**Leak detection cable for liquid-cooled server trays**

**Who and why**
- Server makers need early warning of coolant escaping under hoses and cold plates.
- We want a rope-style sensing cable that plugs into the tray's monitor.

**Sensing**
- At least 3 m sensing, with at least 350 mm non-sensing next to the monitor.
- Detects water and PG25: 20 mm wetted alarms within 60 s. Reusable after rinsing and drying.
- No false alarm on bare metal.
- Monitor: 3.3 to 12 V DC, limited to 1 mA. Dry is 400 to 550 kΩ, wet is below 200 kΩ, open circuit is a fault.

**Fit**
- Sensing length at most 3.2 mm across, following 15 mm radius turns.
- Joints and the free end at most 6.5 mm across and 40 mm stiff.
- At most 30 g, for the tray's clips.
- Carries a 25 × 25 mm label.

**Board header (fixed; its drawing governs)**
- 2 × 2 pins, 0.64 mm square, 3.00 mm pitch, tips 3 mm inside the rim. The monitor uses the row nearest the catch.
- Keyed pockets 2.65 mm square, 6.7 mm deep.
- Catch 3.43 to 4.83 mm above centre, locking face 3.0 mm inside the rim.
- Room around it: 10 mm wide, 13 mm high.

**Handling**
- Stays plugged in at 30 N. Each wire holds 13 N at every joint.
- Unplugs by hand, gripping the plug, with under 10 N of thumb force.

**Environment and standards**
- 0 to 85 °C. Everything except the plug may lie in coolant.
- Connector plastic UL 94 V-0; wire UL-recognised.

**Business**
- 100,000 a year, factory cost about $5.
- We are a cable assembly firm with moulding, overmoulding, stamping, machining, plating, soldering, welding, crimping, printing and potting in house or nearby, and suppliers of wire, textiles, tubing, connectors and electronics.

---

**What the monitor has to see**

The monitor must tell three states apart: dry, wet and broken. Two electrodes with nothing between them read open when dry, just like a cut wire. So a resistor joins them, and it sits at the far end, because a resistor in the plug would hide any break beyond it. I choose 470 kΩ, 1%, near the middle of the dry band. At 3.3 V it passes 3.3 / 470,000 = 7 µA.

To read wet, the coolant must bridge the electrodes with less than about 350 kΩ, since 470 in parallel with 350 gives 200. To stay dry with a resistor 1% low, the yarn's leakage resistance must remain above about 2.9 MΩ over the whole length.

**A rope that drinks but does not touch metal**

An extruded cord with bare electrodes on its surface is simple, but a metal tray would short it. I use two tinned copper electrodes, each in its own wicking polyester braid, inside a common outer braid. Coolant soaks through; the chassis stays a yarn's thickness away. The rope is 2.8 mm across and 3.5 m long.

Mass settles the copper. Electrodes of 26 AWG weigh 2 × 0.14 mm² × 3,500 mm × 0.0089 g/mm³ = 9 g. Going to 22 AWG adds about 12 g, which takes an estimated 25 g cable past 30 g. Its lower resistance would gain nothing beside 470 kΩ.

Braiding needs its own machines, so the rope comes on reels from a braider.

**Keeping the coolant out of the plug**

Running the rope straight into the plug would save a splice. Even with its first 350 mm covered, though, its yarn could carry coolant to the contacts. Instead a 0.4 m lead of two insulated 26 AWG wires joins the rope to the plug. The wires are UL 1569 with 105 °C PVC, because the common 80 °C class falls short of 85 °C. A polyester sleeve protects them and ends about 30 mm short of the plug, so the last stretch has no braid to wick. There the wires also turn and spread to the 3 mm pin pitch.

**The splice**

Overmoulding the splice would need a tool and a shot for every cable. The cost aim favours crimps and shrink tube.

Each conductor lies beside its electrode in a tinned brass band, 3 mm long and 0.2 mm thick. An 8 mm lined sleeve covers each band and 5 mm of bare copper, lapping 1.5 mm over the wire's insulation at one end and the electrode's yarn at the other. The sleeves are 1.6 mm across but the cores run at 1.3 mm pitch, so two abreast would not fit without spreading the cores. I stagger them by 9 mm, so each sleeve lies beside a plain core. That still needs 1.43 mm, and the soft cores must give the last 0.13 mm. The stagger also leaves 6 mm between the bands' faces.

A 34 mm lined tube covers the splice: 18 mm for the joints and 8 mm on each braid. It is 4.2 mm across.

**The far end**

The resistor must fit in line within a narrow, sealed tip. One electrode is cut 10 mm shorter than the other. The resistor's near lead joins the short one, its far lead the long one, and 7 mm separates the joints. The yarn stops before the joints, and the copper beyond is tinned solid, so neither can wick coolant in. A small sleeve insulates the near joint and the resistor's body from the long electrode.

A 29 mm lined shrink tube covers everything and is pinched shut while hot. Its melted lining fills the room round the resistor.

**Plug and latch**

A catalogue receptacle is the quick route and remains the one to cost against. Our own housing adds finger ears, 0.75 mm a side, so people pull the plug and not the wires. It is moulded in V-0 nylon. Four towers, 2.55 mm square at the root and 6.5 mm long, enter the 2.65 mm pockets. Chamfered corners key them, and the body's shoulder stops on the header's rim.

The latch is the hard part. A rocker on an upright web is the obvious form. A 30 N pull acts about 1.07 mm above the deck, so a web 0.5 mm thick and 3.7 mm wide sees 30 × 1.07 / 0.154 mm³ = 208 MPa, and breaks.

I use a fork. Its lower tine is a leaf that runs back 2.9 mm to a post, and its upper tine is the thumb's lever. The pull now acts only 0.14 mm above the leaf's middle. At its 0.5 mm section that gives 30 / 1.85 + 30 × 0.14 / 0.154 = 43 MPa. The hook drops 0.68 mm behind the catch. When the thumb pushes too far, the lever's heel lands on the post.

The mould opens along the towers. One slide forms the latch and a second, from below, the contacts' slots. Draft is 0.5°, and 0.9° on the towers, where the steel between them is thin. The latch has no draft in the model yet and needs it before steel is cut.

**Contacts for seven microamperes**

So small a current may not break through an oxide film, so the contacts are gold-plated phosphor bronze, stamped from 0.15 mm strip. Two beams close to 0.41 mm, and the 0.64 mm pin opens each by 0.115 mm. Two side lances spring into slots in the housing. A 13 N pull on their ends gives 13 / (2 × 0.15 × 0.9) = 48 MPa on the nylon. Only the upper two cavities are filled.

At 200,000 a year each, contacts and bands suit progressive dies, with wings left open for the crimp press.

**Bought parts and order of assembly**

Rope, wire, sleeving, resistor and the three small pre-cut sleeves are bought.

1. Bare the rope's ends and tin the electrodes at the tip only.
2. Solder the resistor's near lead, shrink its sleeve, then solder the far lead.
3. Shrink the tip seal and pinch it.
4. Thread the sleeving, tubes and splice sleeves on, then crimp the bands.
5. Shrink the splice sleeves, the splice cover and the lead tube.
6. Crimp the contacts and push them into the housing until they click.
7. Measure the resistance and wrap the label.

**Check against the brief**

- Lengths: met, 3.5 m of rope for 3 m and 0.4 m of lead for 0.35 m.
- Sensing length across: met, 2.8 mm of 3.2 mm.
- Turns of 15 mm: to be tested on the bought rope, for which we specify a 10 mm minimum radius.
- Joints and ends: met. The widest is the tip's pinch at 5.7 mm of 6.5 mm, the longest the splice cover at 34 mm of 40 mm.
- Mass: about 25 g estimated; to be weighed.
- Label: met, 28 mm wide with 30 mm of doubled film.
- Dry reading: the resistor gives 465 to 475 kΩ. Yarn leakage in damp air is to be tested.
- Wet reading, 60 s alarm, recovery after rinsing, and no alarm on metal: to be tested.
- Header fit: to be tested on the first mouldings. Nominal sizes leave only 0.05 mm a side at the tower roots and 0.1 mm of play at the catch. Confirm against the header's drawing before cutting steel.
- Room: width met, 8.35 mm of 10 mm. The height is about 11 mm of 13 mm with the latch lifted, but it reaches 7.5 mm above the header's centre, so the drawing must show where the 13 mm lies.
- Gripping the plug: not shown. The ears leave only 0.8 mm a side in that room. The buyer must say how far back it reaches; if it encloses the ears, the plug must be longer.
- Holding 30 N: not shown. The sums give 43 MPa in the leaf and about 42 MPa in the arm, but damp PA6 yields near 40 MPa, and lower at 85 °C. The hook's 0.3 mm fillet is a local peak besides. Leaf and arm need more section, and the thumb force a new sum. Then to be tested.
- Wires at 13 N: to be pull-tested at the crimps, the solder joints and the lances' seats, where 48 MPa is a high pressure for nylon at 85 °C. Each lance's 6.5 N also acts 0.32 mm off its root, which can bend it at about 600 MPa, near the bronze's yield. Thicker strip must relieve both first, with the beams' force worked out anew, as the box leaves no height for taller lances.
- Thumb force: about 3 N to free the hook and 5 N at full press, estimated; to be tested. The leaf and the fork's notch strain by about 2% at full press, the price of a short latch, so repeated use needs a test.
- Temperature: wire met at 105 °C. The hot-melt linings at 85 °C are to be tested.
- Coolant immersion: to be tested. The plug is unsealed, as the brief allows.
- Standards: met for the lead's wire by UL 1569. No recognition is shown for the rope, so the buyer must say whether it counts as wire. V-0 depends on thickness, so the nylon grade's listing is to be confirmed for the housing's thin walls, about 0.4 mm at the towers.
- Cost: not costed; parts and labour must be added up against the $5 before release. Shrink tubes instead of overmoulding, bought rope and two contacts instead of four serve it.

design.py (build123d, millimetres) builds the pieces and their assembly, and ends with product, the parts list, where each made piece names the folder of its shop programs. Its other words: bodies: what moves as one, the first standing still; joins: how the copies of a body hold; flexible: thin and springy; cables: drawn only; order: each copy with the way it comes from, and how far; show: about six seconds of the product at work; set: formed after fitting; part_of: the larger machine; in_place: wound, tied or threaded where it sits; limbs: a latch, tab or flap that bends as part of its piece; yearly: how many are made in a year; spec: the ratings, loads, sizes and flows of such a product; tools: tool points with their payload.

FILE: design.py
"""Rope-style coolant leak detection cable, coiled as shipped."""
from math import cos, radians, sin

from build123d import *


# Plug: Micro-Fit 3.0 type receptacle, 2 x 2 ways at 3.00 pitch. x runs back from the mating face.
# Its header (43045 type) has 0.64 square pins, keyed pockets of 2.65, and a catch that rises from z = 3.43 to 4.83 behind the hook
PITCH, PLUG_L, PLUG_W, DRAFT = 3.0, 14.0, 6.85, 0.5
TOWER, TOWER_L, TOWER_DRAFT, KEY = 2.55, 6.5, 0.9, 0.7  # more draft stiffens the steel between the towers
EAR, EAR_L, TOWER_LEAD, MOUTH = 0.75, 1.4, 0.1, 1.4
WINDOW, FUNNEL_L, FRONT_T = 0.76, 0.4, 0.6  # each mouth funnels the pin into a window that shields the beams' tips
BORE, BORE_R, EDGE_R, ENTRY = 1.5, 0.55, 0.1, 0.2  # its round floor takes the contact one way up only
STOP_X, STOP_Z = 3.0, -0.45  # a step in the floor stops the contact's box
SLOT_X, LEDGE_X, SLOT_Y, SLOT_W, SLOT_Z = 7.0, 9.2, 0.95, 0.5, 2.4  # the lances spring into slots that are cored from below

# Latch: a fork, whose lower tine is the spring and whose upper tine is the thumb's lever
LATCH_W, NOSE_X, HOOK_X, PAD_X, TAIL_X = 3.7, 1.4, 3.4, 12.0, 13.2
HOOK_Z, ARM_Z, BACK_Z, PAD_Z = 4.15, 4.95, 6.25, 6.85
ARM_END, FORK_X, WAIST_X, POST_X, LEVER_Z = 7.0, 9.2, 11.4, 12.1, 5.4
HEEL_Z, HEEL_RISE = 4.95, 0.25  # the heel lands flat on the leaf's post, which takes all further thumb force
HOOK_R, NOTCH_R, BLEND_R = 0.3, 0.22, 1.5
LEAF_Z, LEAF_T, FORK_T = 4.1, 0.5, 0.8  # the leaf lies just under the line of pull, which stretches it and draws the hook down
PIVOT_X, LATCH_SWING = 10.4, 8.5  # the heel lands when the hook has lifted 1.0

# Lead and rope: each has two cores, one above the other
SLEEVE_D, ROPE_D = 3.2, 2.8  # both braids are round and smooth
CORE_PITCH, CORE_D, COPPER_D = 1.3, 1.25, 0.48  # 26 AWG wires of 7 strands; the rope's yarn-covered electrodes are alike
COPPER_END_L = 16.0  # of a conductor's or electrode's end at the splice
FOOT_R, DIVE = 0.2, 0.07  # B-crimps: the wings roll over, prop each other, dive into the strands and take a fifth off their section
BITE = 0.08  # insulation crimps and the lead tube are this much under what they grip
SEAL = 0.88  # a sealing tube squeezes its braid by 12%
TWIST_PITCH = 1.5  # where the wires turn from one above the other to side by side
UPPER, LOWER = 1, -1

# Socket contact, in the plug's x and about its cavity's axis; folds are flat, inner radius and angle
STRIP_T, BEND_R, BOX_W, BOX_X, BOX_L = 0.15, 0.3, 1.4, 3.1, 2.5
FLOOR_Z, FLOOR_Y = -BOX_W / 2, BOX_W / 2 - BEND_R - STRIP_T
WALL_H, LANCE_H = BOX_W - BEND_R - STRIP_T, 0.9  # the beams are as high as the box's walls
BOX, RAIL = [(FLOOR_Y, BEND_R, 90), (WALL_H, 0, 0)], [(FLOOR_Y, BEND_R, 78)]
BEAM = [(0.1, 0.6, 12), (1.55, BEND_R, -44), (0.22, 0, 0)]  # the beams close to 0.41, and each presses 0.7 N on the header's pin
LANCE = [(0.4, 0.6, 6), (3.05, 0, 0)]  # each tip stands 0.2 out of the bore, and bears on the end of its slot
RAIL_END, BARREL_X, BARREL_L, BARREL_W, BARREL_H = 9.1, 10.0, 1.8, 0.9, 0.6  # the rail narrows into the wire barrel
GRIP_X, GRIP_L, SEAM = 12.5, 1.3, 0.06
BARREL_Z, GRIP_Z = (FLOOR_Z + STRIP_T + d / 2 for d in (COPPER_D, CORE_D - BITE))

# Lead tube and label
TUBE_L, TUBE_STEP, TUBE_D, TUBE_NECK_D, TUBE_END_D = 22.0, 10.5, 5.0, 4.2, 3.7
LABEL_W, FILM, GLUE, LABEL_CORNER = 28.0, 0.1, 0.02, 1.0
WRAP_R, VALLEY_R, VALLEY = SLEEVE_D / 2 + GLUE, 0.8, 70
FLAG = [(4.5, 5, -62), (7.5, 20, 18), (9.5, 0, 0)]

# Splice of lead and rope: in each of two staggered joints, both wires lie side by side, free of solder, through the whole band
COVER_L, COVER_D, COVER_LAP = 34.0, 4.2, 8.0
BAND_X = {UPPER: 12.5, LOWER: 21.5}
BAND_L, BAND_T, BAND_W, BAND_H = 3.0, 0.2, 1.2, 0.8
BARE_L, BAND_SLEEVE_L, BAND_SLEEVE_D = 5.0, 8.0, 1.6  # a sleeve laps insulation and yarn by 1.5

# Tip seal: x, width and height of the collar on the rope, the pouch round the resistor and the pinched end
TIP_COLLAR = [(0, 3.7, 3.7), (7, 3.8, 3.8), (10, 4.0, 4.2)]
TIP_POUCH = [(11, 3.6, 3.6), (19, 4.2, 4.0), (24.5, 3.8, 3.6)]
TIP_PINCH = [(26, 5.0, 1.8), (27.5, 5.7, 1.5), (29, 5.4, 1.3)]

# End resistor: its joints lie before and behind its body, on electrodes that are tinned solid so that they don't wick
BRAID_END, SEPARATOR_END, ELECTRODE_END = 9.0, 10.5, {LOWER: 14.0, UPPER: 24.0}
RESISTOR_D, RESISTOR_L, RESISTOR_X, RESISTOR_Z = 1.6, 3.6, 15.4, -0.6  # axial, size 0204
LAP_L, LAP_Z = 3.0, 0.2  # each lead is cranked to the inner side of its electrode
JOINT_X, JOINT_L, JOINT_WALL = 9.5, 10.0, 0.15  # one sleeve covers the yarn's end, the near joint and the body


def pose(x, y, z, heading, dip=0, roll=0):
    return Pos(x, y, z) * Rot(Z=heading) * Rot(Y=dip) * Rot(X=roll)


# Where the straight lengths lie; each one's x runs along the cable, from plug to tip
PLUG_AT = pose(-9, -97, 3.35, 119.5, -3, -5)
TWIST_AT = pose(-21.5, -79, 5.4, 133, 0, 50)
TUBE_AT = pose(-31, -69.5, 4.5, 135, 2)
LABEL_AT = TUBE_AT * pose(TUBE_L + 0.5, 0, 0, -7, -4) * Pos(X=0.5)
SPLICE_AT = pose(-35, -29.5, COVER_D / 2, 144)
TIP_AT = pose(38, -62, 2.1, -115.5, 0, -12)
CAVITY_AT = {side: PLUG_AT * Pos(0, -side * PITCH / 2, PITCH / 2) for side in (UPPER, LOWER)}

# The loose coil: radius and height every 30 degrees, clockwise from the left, one turn a row
COIL_Y, COIL_STEP = 10, 30
LEAD_COIL = [(63.5, 4.5), (55.5, 2), (46, 2), (43, 2), (46, 2), (59, 2), (66.5, 2), (57, 2), (48, 2), (45.5, 2), (49.5, 2)]
ROPE_COIL = [
    (69.5, 1.5), (71, 2.5), (58, 1.5), (52.5, 3.5), (46.5, 5), (51, 4), (58, 4), (51, 3.5), (39.5, 2.5), (36, 1.5), (39.5, 2), (53, 2),
    (66, 1.5), (61, 2.5), (50.5, 2.5), (45.5, 4), (44, 8), (55.5, 6), (61.5, 4), (65, 7.5), (53.5, 7), (49.5, 4), (48.5, 5), (54, 5),
    (62.5, 7.5), (67.5, 5.5), (64.5, 5), (63, 5.5), (61.5, 6.5), (64.5, 9), (62, 9), (57, 10.5), (44.5, 8), (37, 7), (37, 7.5), (45, 8.5),
    (60, 10.5), (62, 8.5), (56, 7), (55, 6), (59.5, 3.5), (71.5, 1.5), (71, 4), (66.5, 2), (59, 2), (56, 3.5), (62, 7.5), (63.5, 9),
    (78.5, 13), (65, 8), (64.5, 8), (62.5, 9), (66, 11), (70.5, 11), (69, 10.5), (60.5, 10), (49, 6), (48.5, 7), (51.5, 7), (59.5, 7),
    (67.5, 16), (70, 9.5), (68.5, 6), (66.5, 5), (70, 5), (70, 7), (66.5, 8), (55.5, 6.5), (43.5, 4.5), (43, 4.5), (50.5, 11.5), (62, 13.5),
    (70.5, 19), (77.5, 14), (64.5, 12.5), (64, 11.5), (72, 10.5), (73, 9.5), (74, 7), (64.5, 10.5), (51, 10), (49, 12), (53, 9.5), (60, 10.5),
    (76.5, 15.5), (71.5, 12), (67.5, 9), (67.5, 8), (75.5, 8), (74, 6.5), (76, 4), (70, 7), (56, 4), (52.5, 3.5), (53.5, 3.5), (65.5, 6.5),
    (73, 9), (85, 8), (73, 7), (75, 5), (81.5, 4), (78.5, 3), (74, 1.5)]
LEAD_HEAD, ROPE_TAIL = [(-68.5, -17, 5)], [(70, -15, 2.5), (53.5, -39.5, 2.5)]  # free points outside the coil


def way(place, x=0, y=0, z=0):
    return (place * Pos(x, y, z)).position - place.position


def core(side):
    return Pos(Z=side * CORE_PITCH / 2)


def along(place, *xs):
    """Places on a straight length."""
    return [place * Pos(X=x) for x in xs]


def curve(start, points, end):
    return Edge.make_spline([start.position, *points, end.position], [way(start, x=1), way(end, x=1)], scale=False)


def cord(d, places):
    """A round cord: straight between the first two places and the last two, and curved through those between."""
    with BuildPart() as length:
        with BuildLine():
            Line(places[0].position, places[1].position)
            add(curve(places[1], [p.position for p in places[2:-2]], places[-2]))
            Line(places[-2].position, places[-1].position)
        with BuildSketch(Plane(places[0] * Plane.YZ.location)):
            Circle(d / 2)
        sweep()
    return length.part


def folded(start, heading, folds, thickness):
    """The edge view of bent sheet, from a point on its middle line."""
    with BuildSketch() as section:
        with BuildLine() as middle:
            for flat, radius, angle in folds:
                start = PolarLine(start, flat, heading) @ 1
                if angle:
                    start = JernArc(start, Vector(1, 0).rotate(Axis.Z, heading), radius + thickness / 2, angle) @ 1
                    heading += angle
        trace(middle.line, thickness)
    return section.sketch


def make_plug_housing():
    with BuildPart() as plug:
        for width, length in ((PLUG_W, PLUG_L - TOWER_L), (PLUG_W + 2 * EAR, EAR_L)):  # body and finger ears
            with BuildSketch(Plane.YZ.offset(PLUG_L)):
                Rectangle(width, PLUG_W)
            extrude(amount=-length, taper=DRAFT)
        with BuildSketch(Plane.YZ.offset(TOWER_L)) as towers:
            with GridLocations(PITCH, PITCH, 2, 2):
                Rectangle(TOWER, TOWER)
            rows = [row.sort_by(Axis.X) for row in towers.vertices().group_by(Axis.Y)]
            chamfer([rows[0][0], rows[0][-1], *rows[2][:2]], KEY)  # keys against the wrong way round
        extrude(amount=-TOWER_L, taper=TOWER_DRAFT)
        chamfer(plug.edges().group_by(Axis.X)[0], TOWER_LEAD)
        with BuildSketch(Plane.XZ) as latch:
            deck = PLUG_W / 2 - 0.02
            Polygon((NOSE_X, ARM_Z + 0.2), (HOOK_X - 0.5, HOOK_Z), (HOOK_X, HOOK_Z), (HOOK_X, ARM_Z), (ARM_END, ARM_Z),  # lead-in, hook and arm
                    (FORK_X - 0.4, LEAF_Z), (POST_X, LEAF_Z), (POST_X, deck), (POST_X - 1, deck - 0.1), (PLUG_L, deck - 0.1),  # under the leaf; post
                    (PLUG_L, LEAF_Z + LEAF_T), (WAIST_X, LEAF_Z + LEAF_T), (FORK_X, LEAF_Z + FORK_T), (FORK_X, LEVER_Z),  # over the leaf; fork
                    (PAD_X - 1, LEVER_Z), (PAD_X, HEEL_Z), (TAIL_X, HEEL_Z + HEEL_RISE),  # lever and heel
                    (TAIL_X, PAD_Z), (PAD_X, PAD_Z), (PAD_X - 1, BACK_Z), (NOSE_X, BACK_Z - 0.1), align=None)  # pad and back
            for radius, corners in ((NOTCH_R, [(POST_X, LEAF_Z), (POST_X, deck), (FORK_X, LEAF_Z + FORK_T), (FORK_X, LEVER_Z)]),
                                    (HOOK_R, [(HOOK_X, ARM_Z), (NOSE_X, BACK_Z), (PAD_X, PAD_Z)]),
                                    (BLEND_R, [(ARM_END, ARM_Z), (WAIST_X, LEAF_Z + LEAF_T), (PAD_X - 1, LEVER_Z), (PAD_X - 1, BACK_Z)])):
                fillet([latch.vertices().sort_by_distance(corner)[0] for corner in corners], radius)
        extrude(amount=LATCH_W / 2, both=True)
        add(cavities(), mode=Mode.SUBTRACT)
        chamfer([edge for wire in plug.faces().sort_by(Axis.X)[-1].inner_wires() for edge in wire.edges()], ENTRY)
        add(lance_slots(PLUG_W), mode=Mode.SUBTRACT)
    return plug.part


def cavities():
    with BuildPart() as room:
        with BuildSketch(Plane.YZ.offset(FRONT_T)) as bore:
            Rectangle(BORE, BORE)
            fillet(bore.vertices().group_by(Axis.Y)[0], BORE_R)
            fillet(bore.vertices().group_by(Axis.Y)[-1], EDGE_R)
        extrude(amount=PLUG_L - FRONT_T, taper=-DRAFT)
        with Locations((STOP_X, 0, STOP_Z)):
            Box(STOP_X, PITCH, BORE, align=(Align.MAX, Align.CENTER, Align.MAX), mode=Mode.SUBTRACT)
        for x, size in ((0, MOUTH), (FUNNEL_L, WINDOW), (FRONT_T, WINDOW)):
            with BuildSketch(Plane.YZ.offset(x)):
                RectangleRounded(size, size, EDGE_R)
        loft(ruled=True)
    return [Pos(0, y * PITCH / 2, z * PITCH / 2) * room.part for y in (-1, 1) for z in (-1, 1)]


def lance_slots(depth):
    with BuildPart() as slots:
        with BuildSketch(Plane.XY.offset(SLOT_Z)):
            with Locations((SLOT_X, 0)), GridLocations(0, PITCH, 1, 2), GridLocations(0, 2 * SLOT_Y, 1, 2):
                Rectangle(LEDGE_X - SLOT_X, SLOT_W, align=(Align.MIN, Align.CENTER))
        extrude(amount=-depth, taper=-DRAFT)
    return slots.part


def wings(floor, folds, thickness):
    """A strip that is folded up alike on both sides, seen from its end."""
    with BuildSketch() as section:
        add(folded((0, floor + thickness / 2), 0, folds, thickness))
        mirror(about=Plane.YZ)
    return section.sketch


def b_crimp(width, height, thickness):
    """The folds of a closed crimp wing."""
    curl = width / 4 - thickness
    return [(width / 2 - thickness - FOOT_R, FOOT_R, 90), (height - 2 * thickness - FOOT_R - curl, curl, 180), (DIVE, 0, 0)]


BARREL, BAND = b_crimp(BARREL_W, BARREL_H, STRIP_T), b_crimp(BAND_W, BAND_H, BAND_T)
GRIP = [(SEAM / 2, (CORE_D - BITE) / 2, 180)]


def make_socket_contact(foot=BARREL[:1], barrel=BARREL, grip=GRIP):
    with BuildPart() as contact:
        for folds, start, end in ((BOX, BOX_X, BOX_X + BOX_L), (RAIL, BOX_X + BOX_L, RAIL_END), (barrel, BARREL_X, BARREL_X + BARREL_L),
                                  ([(FLOOR_Y, 0, 0)], BARREL_X + BARREL_L, GRIP_X), (grip, GRIP_X, GRIP_X + GRIP_L)):
            with BuildSketch(Plane.YZ.offset(start)):
                add(wings(FLOOR_Z, folds, STRIP_T))
            extrude(amount=end - start)
        for folds, x in ((RAIL, RAIL_END), (foot, BARREL_X)):  # transition
            with BuildSketch(Plane.YZ.offset(x)):
                add(wings(FLOOR_Z, folds, STRIP_T))
        loft()
        for start, heading, folds, height in ((BOX_X, 180, BEAM, WALL_H), (BOX_X + BOX_L, 0, LANCE, LANCE_H)):
            with BuildSketch(Plane.XY.offset(BOX_W / 2)):
                add(folded((start, (BOX_W - STRIP_T) / 2), heading, folds, STRIP_T))
                mirror(about=Plane.XZ)
            extrude(amount=-height, dir=(0, 0, 1))
    return contact.part


def make_splice_band(folds=BAND):
    with BuildPart() as band:
        with BuildSketch(Plane.YZ):
            add(wings(-BAND_H / 2, folds, BAND_T))
        extrude(amount=BAND_L / 2, both=True)
    return band.part


def rod(d, start, end, z=0.0):
    with BuildPart() as length:
        with BuildSketch(Plane.YZ.offset(start)), Locations((0, z)):
            Circle(d / 2)
        extrude(amount=end - start)
    return length.part


# The lining of the sleeves, the splice cover and the tip seal melts, soaks the yarn and fills all the room round cores and joints
def make_splice_sleeve():
    with BuildPart() as sleeve:
        add(rod(BAND_SLEEVE_D, -BAND_SLEEVE_L / 2, BAND_SLEEVE_L / 2))
        for turn in (Rot(), Rot(Z=180)):
            add([turn * rod(CORE_D, BARE_L / 2, BAND_SLEEVE_L / 2), turn * make_copper_end()], mode=Mode.SUBTRACT)
        add(make_splice_band(), mode=Mode.SUBTRACT)
    return sleeve.part


def make_splice_cover():
    with BuildPart() as cover:
        add(rod(COVER_D, 0, COVER_L))
        add([rod(SEAL * SLEEVE_D, 0, COVER_LAP), rod(SEAL * ROPE_D, COVER_L - COVER_LAP, COVER_L)], mode=Mode.SUBTRACT)
        for side, x in BAND_X.items():
            add([core(side) * rod(CORE_D, COVER_LAP, COVER_L - COVER_LAP),
                 core(side) * rod(BAND_SLEEVE_D, x - BAND_SLEEVE_L / 2, x + BAND_SLEEVE_L / 2)], mode=Mode.SUBTRACT)
    return cover.part


def make_lead_tube():
    with BuildPart() as tube:
        with BuildSketch() as profile:
            Polygon((0, 0), (TUBE_L, 0), (TUBE_L, TUBE_D / 2), (TUBE_STEP, TUBE_D / 2), (TUBE_STEP - 2, TUBE_NECK_D / 2), (0, TUBE_END_D / 2), align=None)
            rim = profile.vertices().filter_by_position(Axis.Y, 1, TUBE_D).sort_by(Axis.X)
            fillet(rim[1:3], 4)
            fillet([rim[0], rim[3]], 0.3)
        revolve(axis=Axis.X)
        with BuildSketch(Plane.YZ):
            SlotCenterToCenter(CORE_PITCH, CORE_D - BITE, rotation=90)
        with BuildSketch(Plane.YZ.offset(TUBE_STEP)):
            Circle((SLEEVE_D - BITE) / 2)
        extrude(amount=TUBE_L, mode=Mode.SUBTRACT)
    return tube.part


def wrap_folds():
    """The label's second leaf: round the lead, down into the valley, then along the first leaf."""
    wrap, valley, slope, pitch = WRAP_R + FILM / 2, VALLEY_R + FILM / 2, radians(VALLEY), FILM + GLUE
    fall = (wrap * (1 + cos(slope)) - pitch - valley * (1 - cos(slope))) / sin(slope)
    run = (wrap + valley) * sin(slope) + fall * cos(slope)
    (root, rise_r, rise), (stem, lean_r, lean), end = FLAG
    return [(FILM, WRAP_R, 180 + VALLEY), (fall, VALLEY_R, -VALLEY), (root + FILM - run, rise_r - pitch, rise), (stem, lean_r + pitch, lean), end]


def make_flag_label():
    with BuildPart() as label:
        with BuildSketch(Plane.YZ):
            add(folded((0, -WRAP_R - FILM / 2), 180, FLAG, FILM))
            add(folded((0, -WRAP_R - FILM / 2), 0, wrap_folds(), FILM))
        extrude(amount=LABEL_W, dir=(1, 0, 0))
        fillet(label.edges().filter_by(lambda e: e.length < 2 * FILM).sort_by(Axis.Z)[-4:], LABEL_CORNER)
    return label.part


def make_tip_seal():
    with BuildPart() as seal:
        for rows in (TIP_COLLAR, [TIP_COLLAR[-1], TIP_POUCH[0]], TIP_POUCH, [TIP_POUCH[-1], TIP_PINCH[0]], TIP_PINCH):
            for x, width, height in rows:
                with BuildSketch(Plane.YZ.offset(x)):
                    Ellipse(width / 2, height / 2)
            loft()
        add([rod(SEAL * ROPE_D, 0, BRAID_END), resistor_wrap(), make_end_resistor(), core(UPPER) * make_electrode_tip(UPPER),
             *(core(side) * rod(CORE_D, BRAID_END, SEPARATOR_END) for side in (UPPER, LOWER))], mode=Mode.SUBTRACT)
    return seal.part


def make_electrode_tip(side):
    return rod(COPPER_D, 0, ELECTRODE_END[side])


def make_end_resistor():
    """The near lead lies on the short lower electrode, the far one under the long upper electrode."""
    near, far, axis = ELECTRODE_END[LOWER], ELECTRODE_END[UPPER], Pos(Z=RESISTOR_Z)
    with BuildPart() as resistor:
        with BuildSketch(Plane.XY.offset(RESISTOR_Z)):
            with Locations((RESISTOR_X, 0)):
                RectangleRounded(RESISTOR_L, RESISTOR_D, 0.4, align=(Align.MIN, Align.CENTER))
            split(bisect_by=Plane.XZ)
        revolve(axis=Axis(axis.position, (1, 0, 0)))
        add(cord(COPPER_D, along(Pos(Z=-LAP_Z), near - LAP_L, near) + along(axis, RESISTOR_X - 0.1, RESISTOR_X + 1)))
        add(cord(COPPER_D, along(axis, RESISTOR_X + 2, JOINT_X + JOINT_L + 0.1) + along(Pos(Z=LAP_Z), far - LAP_L, far)))
    return resistor.part


def resistor_wrap():
    return rod(RESISTOR_D + 2 * JOINT_WALL, JOINT_X, JOINT_X + JOINT_L, RESISTOR_Z)


def make_resistor_sleeve():
    with BuildPart() as sleeve:
        add(resistor_wrap())
        add([make_end_resistor(), core(LOWER) * make_electrode_tip(LOWER), core(LOWER) * rod(CORE_D, JOINT_X, SEPARATOR_END)], mode=Mode.SUBTRACT)
    return sleeve.part


def bare_wire(side):
    """From the insulation crimp, through the twist, into the lead tube."""
    return [*along(CAVITY_AT[side] * Pos(Z=GRIP_Z), GRIP_X, PLUG_L), TWIST_AT * Pos(Z=side * TWIST_PITCH / 2), *along(TUBE_AT * core(side), 0, TUBE_STEP)]


SLEEVED = along(TUBE_AT, TUBE_STEP, TUBE_L) + along(LABEL_AT, 0, LABEL_W)


# Lead and rope are bought by the reel. Their prepared ends are pieces, and the lengths between are cables
def make_lead_start():
    with BuildPart() as lead:
        add([cord(SLEEVE_D, SLEEVED), cord(CORE_D, bare_wire(UPPER)), cord(CORE_D, bare_wire(LOWER))])
        with BuildSketch(*(Plane(place * Pos(GRIP_X, 0, GRIP_Z) * Plane.YZ.location) for place in CAVITY_AT.values())):
            Circle(COPPER_D / 2)
        extrude(amount=GRIP_L, mode=Mode.SUBTRACT)
    return lead.part


def strands(crimp, start, length, stations):
    """A wire that fills its room in a crimp, and leaves it round through these stations of x, y and z."""
    with BuildPart() as wire:
        with BuildSketch(Plane.YZ.offset(start)):
            add(crimp)
        extrude(amount=length)
        for x, y, z in stations:
            with BuildSketch(Plane.YZ.offset(x)), Locations((y, z)):
                Circle(COPPER_D / 2)
        loft(ruled=True)
    return wire.part


def make_stripped_end():
    room = Face(wings(FLOOR_Z, BARREL, STRIP_T).face().inner_wires()[0])
    return strands(room, BARREL_X, BARREL_L, [(BARREL_X + BARREL_L, 0, BARREL_Z), (GRIP_X, 0, GRIP_Z), (GRIP_X + GRIP_L, 0, GRIP_Z)])

def make_copper_end():
    half = Face(wings(-BAND_H / 2, BAND, BAND_T).face().inner_wires()[0]).split(Plane.YZ)
    return strands(half, -BAND_L / 2, BAND_L, [(BAND_L / 2, BAND_W / 4 - BAND_T / 2, 0), (BARE_L / 2, 0, 0), (COPPER_END_L, 0, 0)])


def make_braid_end(d):
    with BuildPart() as end:
        with BuildSketch(Plane.YZ):
            Circle(d / 2)
            with GridLocations(0, CORE_PITCH, 1, 2):
                Circle(COPPER_D / 2, mode=Mode.SUBTRACT)
        extrude(amount=BRAID_END)
    return end.part


if __name__ == "__main__":
    contact, band, sleeve = make_socket_contact(), make_splice_band(), make_splice_sleeve()
    stripped, copper, rope_end = make_stripped_end(), make_copper_end(), make_braid_end(ROPE_D)
    joints = [SPLICE_AT * Pos(X=x) * core(side) * Rot(X=90) for side, x in BAND_X.items()]
    assembly = Compound(children=[
        PLUG_AT * make_plug_housing(),  # Plug housing-1
        *[place * contact for place in CAVITY_AT.values()],  # Socket contact
        *[place * stripped for place in CAVITY_AT.values()],  # Stripped end
        make_lead_start(),  # Lead start-1
        TUBE_AT * make_lead_tube(),  # Lead tube-1
        LABEL_AT * make_flag_label(),  # Flag label-1
        SPLICE_AT * Pos(X=COVER_LAP - BRAID_END) * make_braid_end(SLEEVE_D),  # Lead end-1
        *[place * Rot(Z=180) * copper for place in joints],  # Conductor end
        *[place * band for place in joints],  # Splice band
        *[place * sleeve for place in joints],  # Splice sleeve
        SPLICE_AT * make_splice_cover(),  # Splice cover-1
        *[place * copper for place in joints],  # Electrode end
        SPLICE_AT * Pos(X=COVER_L - COVER_LAP) * rope_end,  # Rope end-1
        TIP_AT * rope_end,  # Rope end-2
        TIP_AT * core(LOWER) * make_electrode_tip(LOWER),  # Short electrode end-1
        TIP_AT * core(UPPER) * make_electrode_tip(UPPER),  # Long electrode end-1
        TIP_AT * make_end_resistor(),  # End resistor-1
        TIP_AT * make_resistor_sleeve(),  # Resistor sleeve-1
        TIP_AT * make_tip_seal(),  # Tip seal-1
    ])


def coil(stations):
    return [Vector(-r, 0, z).rotate(Axis.Z, -COIL_STEP * k) + (0, COIL_Y) for k, (r, z) in enumerate(stations)]


def upright(start, points, end):
    """Upright places on a smooth curve from one straight length to the next."""
    headings = map(curve(start, points, end).tangent_at, points)
    return [start, *(Plane(p, x_dir=h, z_dir=h.cross(Vector(0, 0, 1)).cross(h)).location for p, h in zip(points, headings)), end]


def cable(d, finish, places):
    return {"d": d, "finish": finish, "through": [["cable", p.position, way(p, x=1)] for p in places]}


LEAD = upright(SLEEVED[-1], LEAD_HEAD + coil(LEAD_COIL), SPLICE_AT)
ROPE = upright(SPLICE_AT * Pos(X=COVER_L), coil(ROPE_COIL) + ROPE_TAIL, TIP_AT)
BLACK_BRAID, YELLOW_BRAID = "black fabric", "#dcd48c fabric"
cables = [cable(SLEEVE_D, BLACK_BRAID, LEAD), cable(ROPE_D, YELLOW_BRAID, ROPE)]
for side, x in BAND_X.items():  # the loop: contact, conductor, band, electrode, resistor, and back
    wire, yarn = [p * core(side) for p in LEAD], [p * core(side) for p in ROPE]
    splice, tip = SPLICE_AT * core(side), TIP_AT * core(side)
    cables += [cable(COPPER_D, "tin", [CAVITY_AT[side] * Pos(BARREL_X, 0, BARREL_Z), *bare_wire(side), LABEL_AT * core(side), *wire, *along(splice, x)]),
               cable(CORE_D, "black plastic", wire + along(splice, x - BARE_L / 2)),
               cable(COPPER_D, "tin", along(splice, x) + yarn + along(tip, ELECTRODE_END[side])),
               cable(CORE_D, "white fabric", along(splice, x + BARE_L / 2) + yarn + along(tip, SEPARATOR_END))]

# One length of rope and one of lead, whose wires and sleeving are bought apart; all their ends carry these two names
SENSING_ROPE = {"bought": "two-electrode braided leak sensing cable, 3.5 m", "flexible": True}
SLEEVED_PAIR = {"bought": "two wires UL 1569 26 AWG 300 V 105 C in braided polyester sleeving, 0.4 m", "flexible": True}
TINNED_COPPER = {"material": "copper", "finish": "tin"}
THIN_SLEEVE = {"material": "LDPE", "finish": "black plastic", "flexible": True}  # flame-retardant cross-linked polyolefin
SHRINK_TUBE = {**THIN_SLEEVE, "set": True}  # its hot-melt lining is part of the wall
LATCH_PIVOT = (PIVOT_X, 0, LEAF_Z + LEAF_T / 2)  # the leaf bends all along, and the arm turns about its middle

product = {
    "name": "Rope-style coolant leak detection cable",
    "yearly": 100000,
    "part_of": "liquid-cooled server tray",
    "pieces": {
        "Plug housing": {"folder": "plug_housing", "material": "PA6 V0", "finish": "black plastic"},
        "Socket contact": {"folder": "socket_contact", "material": "phosphor bronze", "finish": "gold", "flexible": True, "set": True},
        "Splice band": {"folder": "splice_band", "material": "brass C260", "finish": "tin", "set": True},
        "Flag label": {"folder": "flag_label", "material": "PET", "finish": "white plastic", "flexible": True},
        "Lead tube": {"folder": "lead_tube", **SHRINK_TUBE},
        "Splice cover": {"folder": "splice_cover", **SHRINK_TUBE},
        "Tip seal": {"folder": "tip_seal", **SHRINK_TUBE, "finish": "#45434a plastic"},
        "Lead start": {**SLEEVED_PAIR, "material": "PVC", "finish": "black plastic"},
        "Lead end": {**SLEEVED_PAIR, "material": "fabric", "finish": BLACK_BRAID},
        "Stripped end": {**SLEEVED_PAIR, **TINNED_COPPER},
        "Conductor end": {**SLEEVED_PAIR, **TINNED_COPPER},
        "Rope end": {**SENSING_ROPE, "material": "fabric", "finish": YELLOW_BRAID},
        "Electrode end": {**SENSING_ROPE, **TINNED_COPPER},
        "Short electrode end": {**SENSING_ROPE, **TINNED_COPPER},
        "Long electrode end": {**SENSING_ROPE, **TINNED_COPPER},
        "Splice sleeve": {"bought": "adhesive-lined shrink sleeve 1.6/0.6, pre-cut 8 long", **THIN_SLEEVE},
        "Resistor sleeve": {"bought": "adhesive-lined shrink sleeve 2.4/0.8, pre-cut 10 long", **THIN_SLEEVE},
        "End resistor": {"bought": "metal film resistor 470k 1% 0.25 W, axial 0204", "finish": "light blue paint"},
    },
    "bodies": {"cable": ["Plug housing-1"]},
    "cables": cables,
    "joins": [
        *([f"Socket contact-{n}", other, how] for n in (1, 2) for other, how in (("Plug housing-1", "snap"), (f"Stripped end-{n}", "crimp"), ("Lead start-1", "crimp"))),
        *([f"Splice band-{n}", f"{end}-{n}", "crimp"] for n in (1, 2) for end in ("Conductor end", "Electrode end")),
        ["End resistor-1", "Short electrode end-1", "solder"], ["End resistor-1", "Long electrode end-1", "solder"],
        # The tubes are heat-shrunk and bonded by their lining; the three small sleeves are shrunk on too
        ["Lead tube-1", "Lead start-1", "press"], ["Splice cover-1", "Lead end-1", "press"],
        ["Splice cover-1", "Rope end-1", "press"], ["Tip seal-1", "Rope end-2", "press"],
        ["Flag label-1", "Lead start-1", "glue"],
    ],
    "limbs": [{"name": "latch", "of": "Plug housing-1", "box": [[0, -LATCH_W, LEAF_Z - 0.01], [TAIL_X + 0.01, LATCH_W, PAD_Z + 1]],
               "at": (PLUG_AT * Pos(LATCH_PIVOT)).position, "axis": way(PLUG_AT, y=1), "range": [0, LATCH_SWING]}],
    "order": [
        {"put": ["Rope end-1", "Rope end-2", "Electrode end-1", "Electrode end-2", "Short electrode end-1", "Long electrode end-1"]},
        {"put": ["End resistor-1"], "from": way(TIP_AT, y=1), "travel": 5},
        # The near joint is soldered first; the sleeve passes over the free far lead and the body and is shrunk; then the far joint is soldered
        {"put": ["Resistor sleeve-1"], "in_place": "threaded"},
        {"put": ["Tip seal-1"], "from": way(TIP_AT, x=1), "travel": 30},
        # Splice cover and lead tube already hang on the lead, and each splice sleeve on the longer core of its joint; they are slid home in their turn
        {"put": ["Lead end-1", "Conductor end-1", "Conductor end-2"], "from": way(SPLICE_AT, x=-1), "travel": 30},
        {"put": ["Splice band-1", "Splice band-2"], "from": way(SPLICE_AT, y=1), "travel": 2},
        {"put": ["Splice sleeve-1", "Splice sleeve-2"], "in_place": "threaded"},
        {"put": ["Splice cover-1"], "from": way(SPLICE_AT, x=-1), "travel": 45},
        {"put": ["Lead start-1", "Stripped end-1", "Stripped end-2"], "in_place": "threaded"},  # the same lead's other end, there all along
        {"put": ["Lead tube-1"], "path": [way(TUBE_AT, x=TUBE_L / 2), way(LABEL_AT, x=LABEL_W + TUBE_L)]},
        {"put": ["Socket contact-1", "Socket contact-2"], "from": way(PLUG_AT, z=-1), "travel": 5},
        {"put": ["Plug housing-1"], "from": way(PLUG_AT, x=-1), "travel": 15},
        {"put": ["Flag label-1"], "in_place": "wound"},  # wrapped once round and stuck to itself
    ],
    "show": [{"move": {"latch": LATCH_SWING}, "seconds": 1.5}, {"move": {"latch": 0}, "seconds": 1.5}] * 2,
    "spec": {"volts": 12, "watts": 0.012, "grams": 25, "amps": {"Socket contact-1": 0.001},
             "loads": [{"on": "Socket contact-1", "newtons": 13, "way": way(PLUG_AT, x=1), "at": (CAVITY_AT[UPPER] * Pos(BARREL_X + BARREL_L, 0, BARREL_Z)).position},
                       {"joint": "latch", "newtons": 30}],
             "swap": {"pull": way(PLUG_AT, x=1), "grip": "Plug housing-1", "release": "latch", "tools": False}},
}
